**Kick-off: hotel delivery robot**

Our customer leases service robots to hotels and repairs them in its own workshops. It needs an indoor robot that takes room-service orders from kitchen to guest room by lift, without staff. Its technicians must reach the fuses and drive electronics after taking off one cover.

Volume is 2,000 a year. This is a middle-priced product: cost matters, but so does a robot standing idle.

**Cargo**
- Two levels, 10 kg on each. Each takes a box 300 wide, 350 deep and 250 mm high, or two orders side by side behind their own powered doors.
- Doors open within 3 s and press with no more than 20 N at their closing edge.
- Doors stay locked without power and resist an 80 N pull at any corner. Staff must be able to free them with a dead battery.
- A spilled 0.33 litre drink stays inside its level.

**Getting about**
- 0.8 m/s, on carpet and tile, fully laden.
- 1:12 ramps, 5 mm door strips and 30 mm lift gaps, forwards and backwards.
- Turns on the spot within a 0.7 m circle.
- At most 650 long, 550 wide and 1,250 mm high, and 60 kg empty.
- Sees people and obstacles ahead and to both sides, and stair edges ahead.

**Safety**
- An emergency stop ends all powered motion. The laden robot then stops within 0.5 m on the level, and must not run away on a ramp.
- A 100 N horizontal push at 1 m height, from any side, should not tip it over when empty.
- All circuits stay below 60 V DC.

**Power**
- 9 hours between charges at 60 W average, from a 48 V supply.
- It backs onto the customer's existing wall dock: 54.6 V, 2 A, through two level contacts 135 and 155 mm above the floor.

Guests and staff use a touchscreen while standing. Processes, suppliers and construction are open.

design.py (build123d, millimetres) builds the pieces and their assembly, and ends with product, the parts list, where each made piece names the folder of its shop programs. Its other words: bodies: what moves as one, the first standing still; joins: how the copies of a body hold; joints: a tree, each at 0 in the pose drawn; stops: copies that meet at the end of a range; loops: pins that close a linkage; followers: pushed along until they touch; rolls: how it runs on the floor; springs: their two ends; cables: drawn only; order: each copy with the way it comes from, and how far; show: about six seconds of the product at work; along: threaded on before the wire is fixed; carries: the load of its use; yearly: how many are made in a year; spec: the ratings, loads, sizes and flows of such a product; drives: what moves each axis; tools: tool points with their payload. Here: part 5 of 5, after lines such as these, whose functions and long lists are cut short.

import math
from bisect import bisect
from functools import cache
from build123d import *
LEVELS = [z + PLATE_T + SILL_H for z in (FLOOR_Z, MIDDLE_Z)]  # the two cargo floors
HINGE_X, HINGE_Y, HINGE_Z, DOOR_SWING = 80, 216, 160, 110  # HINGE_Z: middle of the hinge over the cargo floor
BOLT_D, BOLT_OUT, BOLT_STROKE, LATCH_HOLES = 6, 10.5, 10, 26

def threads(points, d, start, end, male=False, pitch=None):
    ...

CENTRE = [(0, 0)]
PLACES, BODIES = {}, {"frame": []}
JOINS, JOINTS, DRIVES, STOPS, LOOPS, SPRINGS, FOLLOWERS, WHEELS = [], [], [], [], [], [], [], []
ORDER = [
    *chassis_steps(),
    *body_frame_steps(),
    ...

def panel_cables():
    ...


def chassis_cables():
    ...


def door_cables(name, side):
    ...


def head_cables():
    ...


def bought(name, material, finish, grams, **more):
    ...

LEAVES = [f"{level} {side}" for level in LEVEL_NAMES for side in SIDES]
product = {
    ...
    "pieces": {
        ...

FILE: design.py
        "Deck edge guard": bought("edge protection strip for 3 mm sheet, cut to 240", "rubber", "black rubber", 3, flexible=True),
        "Floor edge guard": bought("edge protection strip for 3 mm sheet, cut to 350", "rubber", "black rubber", 4.4, flexible=True),
        "Motor lead clip": bought("nylon P-clip 5 mm, 10 wide, M4, black", "PA6", "black plastic", 0.6, flexible=True),
        "Latch lead clip": bought("nylon P-clip 3 mm, 10 wide, M4, black", "PA6", "black plastic", 0.5, flexible=True),
        "Lower door stop": bought("rubber buffer 6 x 3, self-adhesive", "rubber", "grey rubber", 0.1),
        "Door stop": bought("rubber buffer 6 x 2, self-adhesive", "rubber", "black rubber", 0.07),
        "Snap stud": bought("snap stud for an 8 mm grommet, head 9, with a 3.5 x 9 thread-forming shank", "mild steel", "zinc steel", 7, threads=threads(CENTRE, 3.5, 0, -9, True, -1.57)),
        # the set screws, and all ISO 7380 screws that have no lock nut, are bought with a nylon locking patch
        "Set screw": {"bought": "ISO4026 M3x6"},
        "Hub screw M6x14, thread lock": {"bought": "ISO4762 M6x14"},
        "Clamp screw M4x16": {"bought": "ISO4762 M4x16"},
        "Screw M6x20": {"bought": "ISO7380 M6x20"},
        "Screw M5x16": {"bought": "ISO7380 M5x16"},
        "Screw M5x8": {"bought": "ISO7380 M5x8"},
        "Screw M4x8": {"bought": "ISO7380 M4x8"},
        "Sealing screw M4x8": bought("pan head screw M4 x 8 with a sealing ring under its head", "stainless steel", "stainless steel", 1.7, threads=threads(CENTRE, 4, 0, -8, True)),
        "Flange screw M3x12": bought("button head screw with collar ISO 7380-2, M3 x 12", "steel", "blackened steel", 0.9, threads=threads(CENTRE, 3, 0, -12, True)),
        "Flange screw M3x8": bought("button head screw with collar ISO 7380-2, M3 x 8", "steel", "blackened steel", 0.7, threads=threads(CENTRE, 3, 0, -8, True)),
        "Screw M3x8": {"bought": "ISO7380 M3x8"},
        "Screw M3x6": {"bought": "ISO7380 M3x6"},
        "Screw M2.5x6": {"bought": "ISO7380 M2.5x6"},
        **{f"Screw 3.5x{length}": bought(f"thread-forming screw for plastics 3.5 x {length}, pan head, blunt end", "steel", "zinc steel", grams, threads=threads(CENTRE, 3.5, 0, -length, True, -1.57))
           for length, grams in ((10, 1.1), (12, 1.2), (22, 1.8))},
    },
    "bodies": BODIES, "joins": JOINS, "joints": JOINTS, "stops": STOPS, "loops": LOOPS, "springs": SPRINGS, "followers": FOLLOWERS, "drives": DRIVES,
    "rolls": {"along": [1, 0, 0], "wheels": WHEELS},
    "tools": [{"on": f"Cargo liner-{k + 1}", "at": [0, 0, floor], "payload_kg": 10} for k, floor in enumerate(LEVELS)],
    "carries": [{"on": [f"Cargo liner-{k}"], "newtons": 100} for k in (1, 2)],
    # Rails. Each fuse sits in a holder on the power board, behind the lower rear shell.
    #   48 V drive: battery, fuse F1 (20 A) and relay K1 to the wheel driver, which feeds both hub motors (3 A rated, 7 A peak each)
    #         and reads their Hall sensors and encoders through the same leads. From 57 V its chopper puts what the battery won't take into the brake resistor.
    #   54.6 V, 2 A charging: strips or socket, through a blocking diode each and fuse F2 (3 A), to the battery.
    #         The controller reads both inputs, and the link in the charger's plug: it keeps K1 open while that plug is in, live or not.
    #   48 V logic: fuse F3 (3 A) and the power button, to both converters; and through relay K2 and a 120 ohm ceramic PTC (0.46 A at first) to the driver's capacitors.
    #         The controller closes K2 for a second at most, and K1 only if the driver's rail has come up by then.
    #   12 V, 5 A computers (3.1 A at most): converter U1; navigation computer (lidar, base cameras) and display computer (display, touch sensor, pod camera, speakers).
    #   12 V, 5 A body (4.2 A while all four doors open): converter U2; F4 (1 A) to the controller board, F5 (1.5 A) to both door boards (logic, fan, lamp),
    #         and to the stop button, whose 1 mm2 lead and 10 A contacts bear all that U2 can give.
    #   12 V switched, from the stop button's first contact: F6 and F7 (2.5 A) to each side's door motors and latch solenoids, F8 (0.5 A) to the coils of all four relays.
    #   3.3 V, 0.2 A: a step-down converter on the controller board (sonars, side and dock sensors, bumper strip) and on each door board (encoders, Hall and bolt switches).
    # Each door board drives its side's two door motors (bridges U4, U6: 0.7 A limit, which gives 1.5 N m), two latch solenoids, one fan and one lamp (Q1 to Q4).
    # The stop button's first contact so cuts all ten drives, and its second takes away the wheel driver's enable; the computers stay on.
    # Whenever K1 drops (stop button, power button, flat battery, or Q1 of the controller), the two relays of the brake board drop with it and short the hub motors'
    # windings. That stops the laden robot from 0.8 m/s in about 0.25 m, holds it to a creep on a ramp, and lets staff push it away slowly. There is no friction brake.
    "cables": [*panel_cables(), *chassis_cables(), *door_cables("left", 1), *door_cables("right", -1), *head_cables()],
    "order": ORDER,
    "show": [{"move": {"roll": 500}, "seconds": 1.6},
             {"move": {f"{leaf} latch": BOLT_STROKE for leaf in LEAVES}, "seconds": 0.2},
             {"move": {f"{leaf} door": DOOR_SWING for leaf in LEAVES}, "seconds": 2.2},
             {"move": {f"{leaf} door": 0 for leaf in LEAVES}, "seconds": 2.2},
             {"move": {f"{leaf} latch": 0 for leaf in LEAVES}, "seconds": 0.2},
             {"move": {"roll": 0}, "seconds": 1.6}],
    "spec": {"size": [547, 471, 1097], "grams": 48000, "volts": 48, "watts": 60, "run_hours": 9},
}
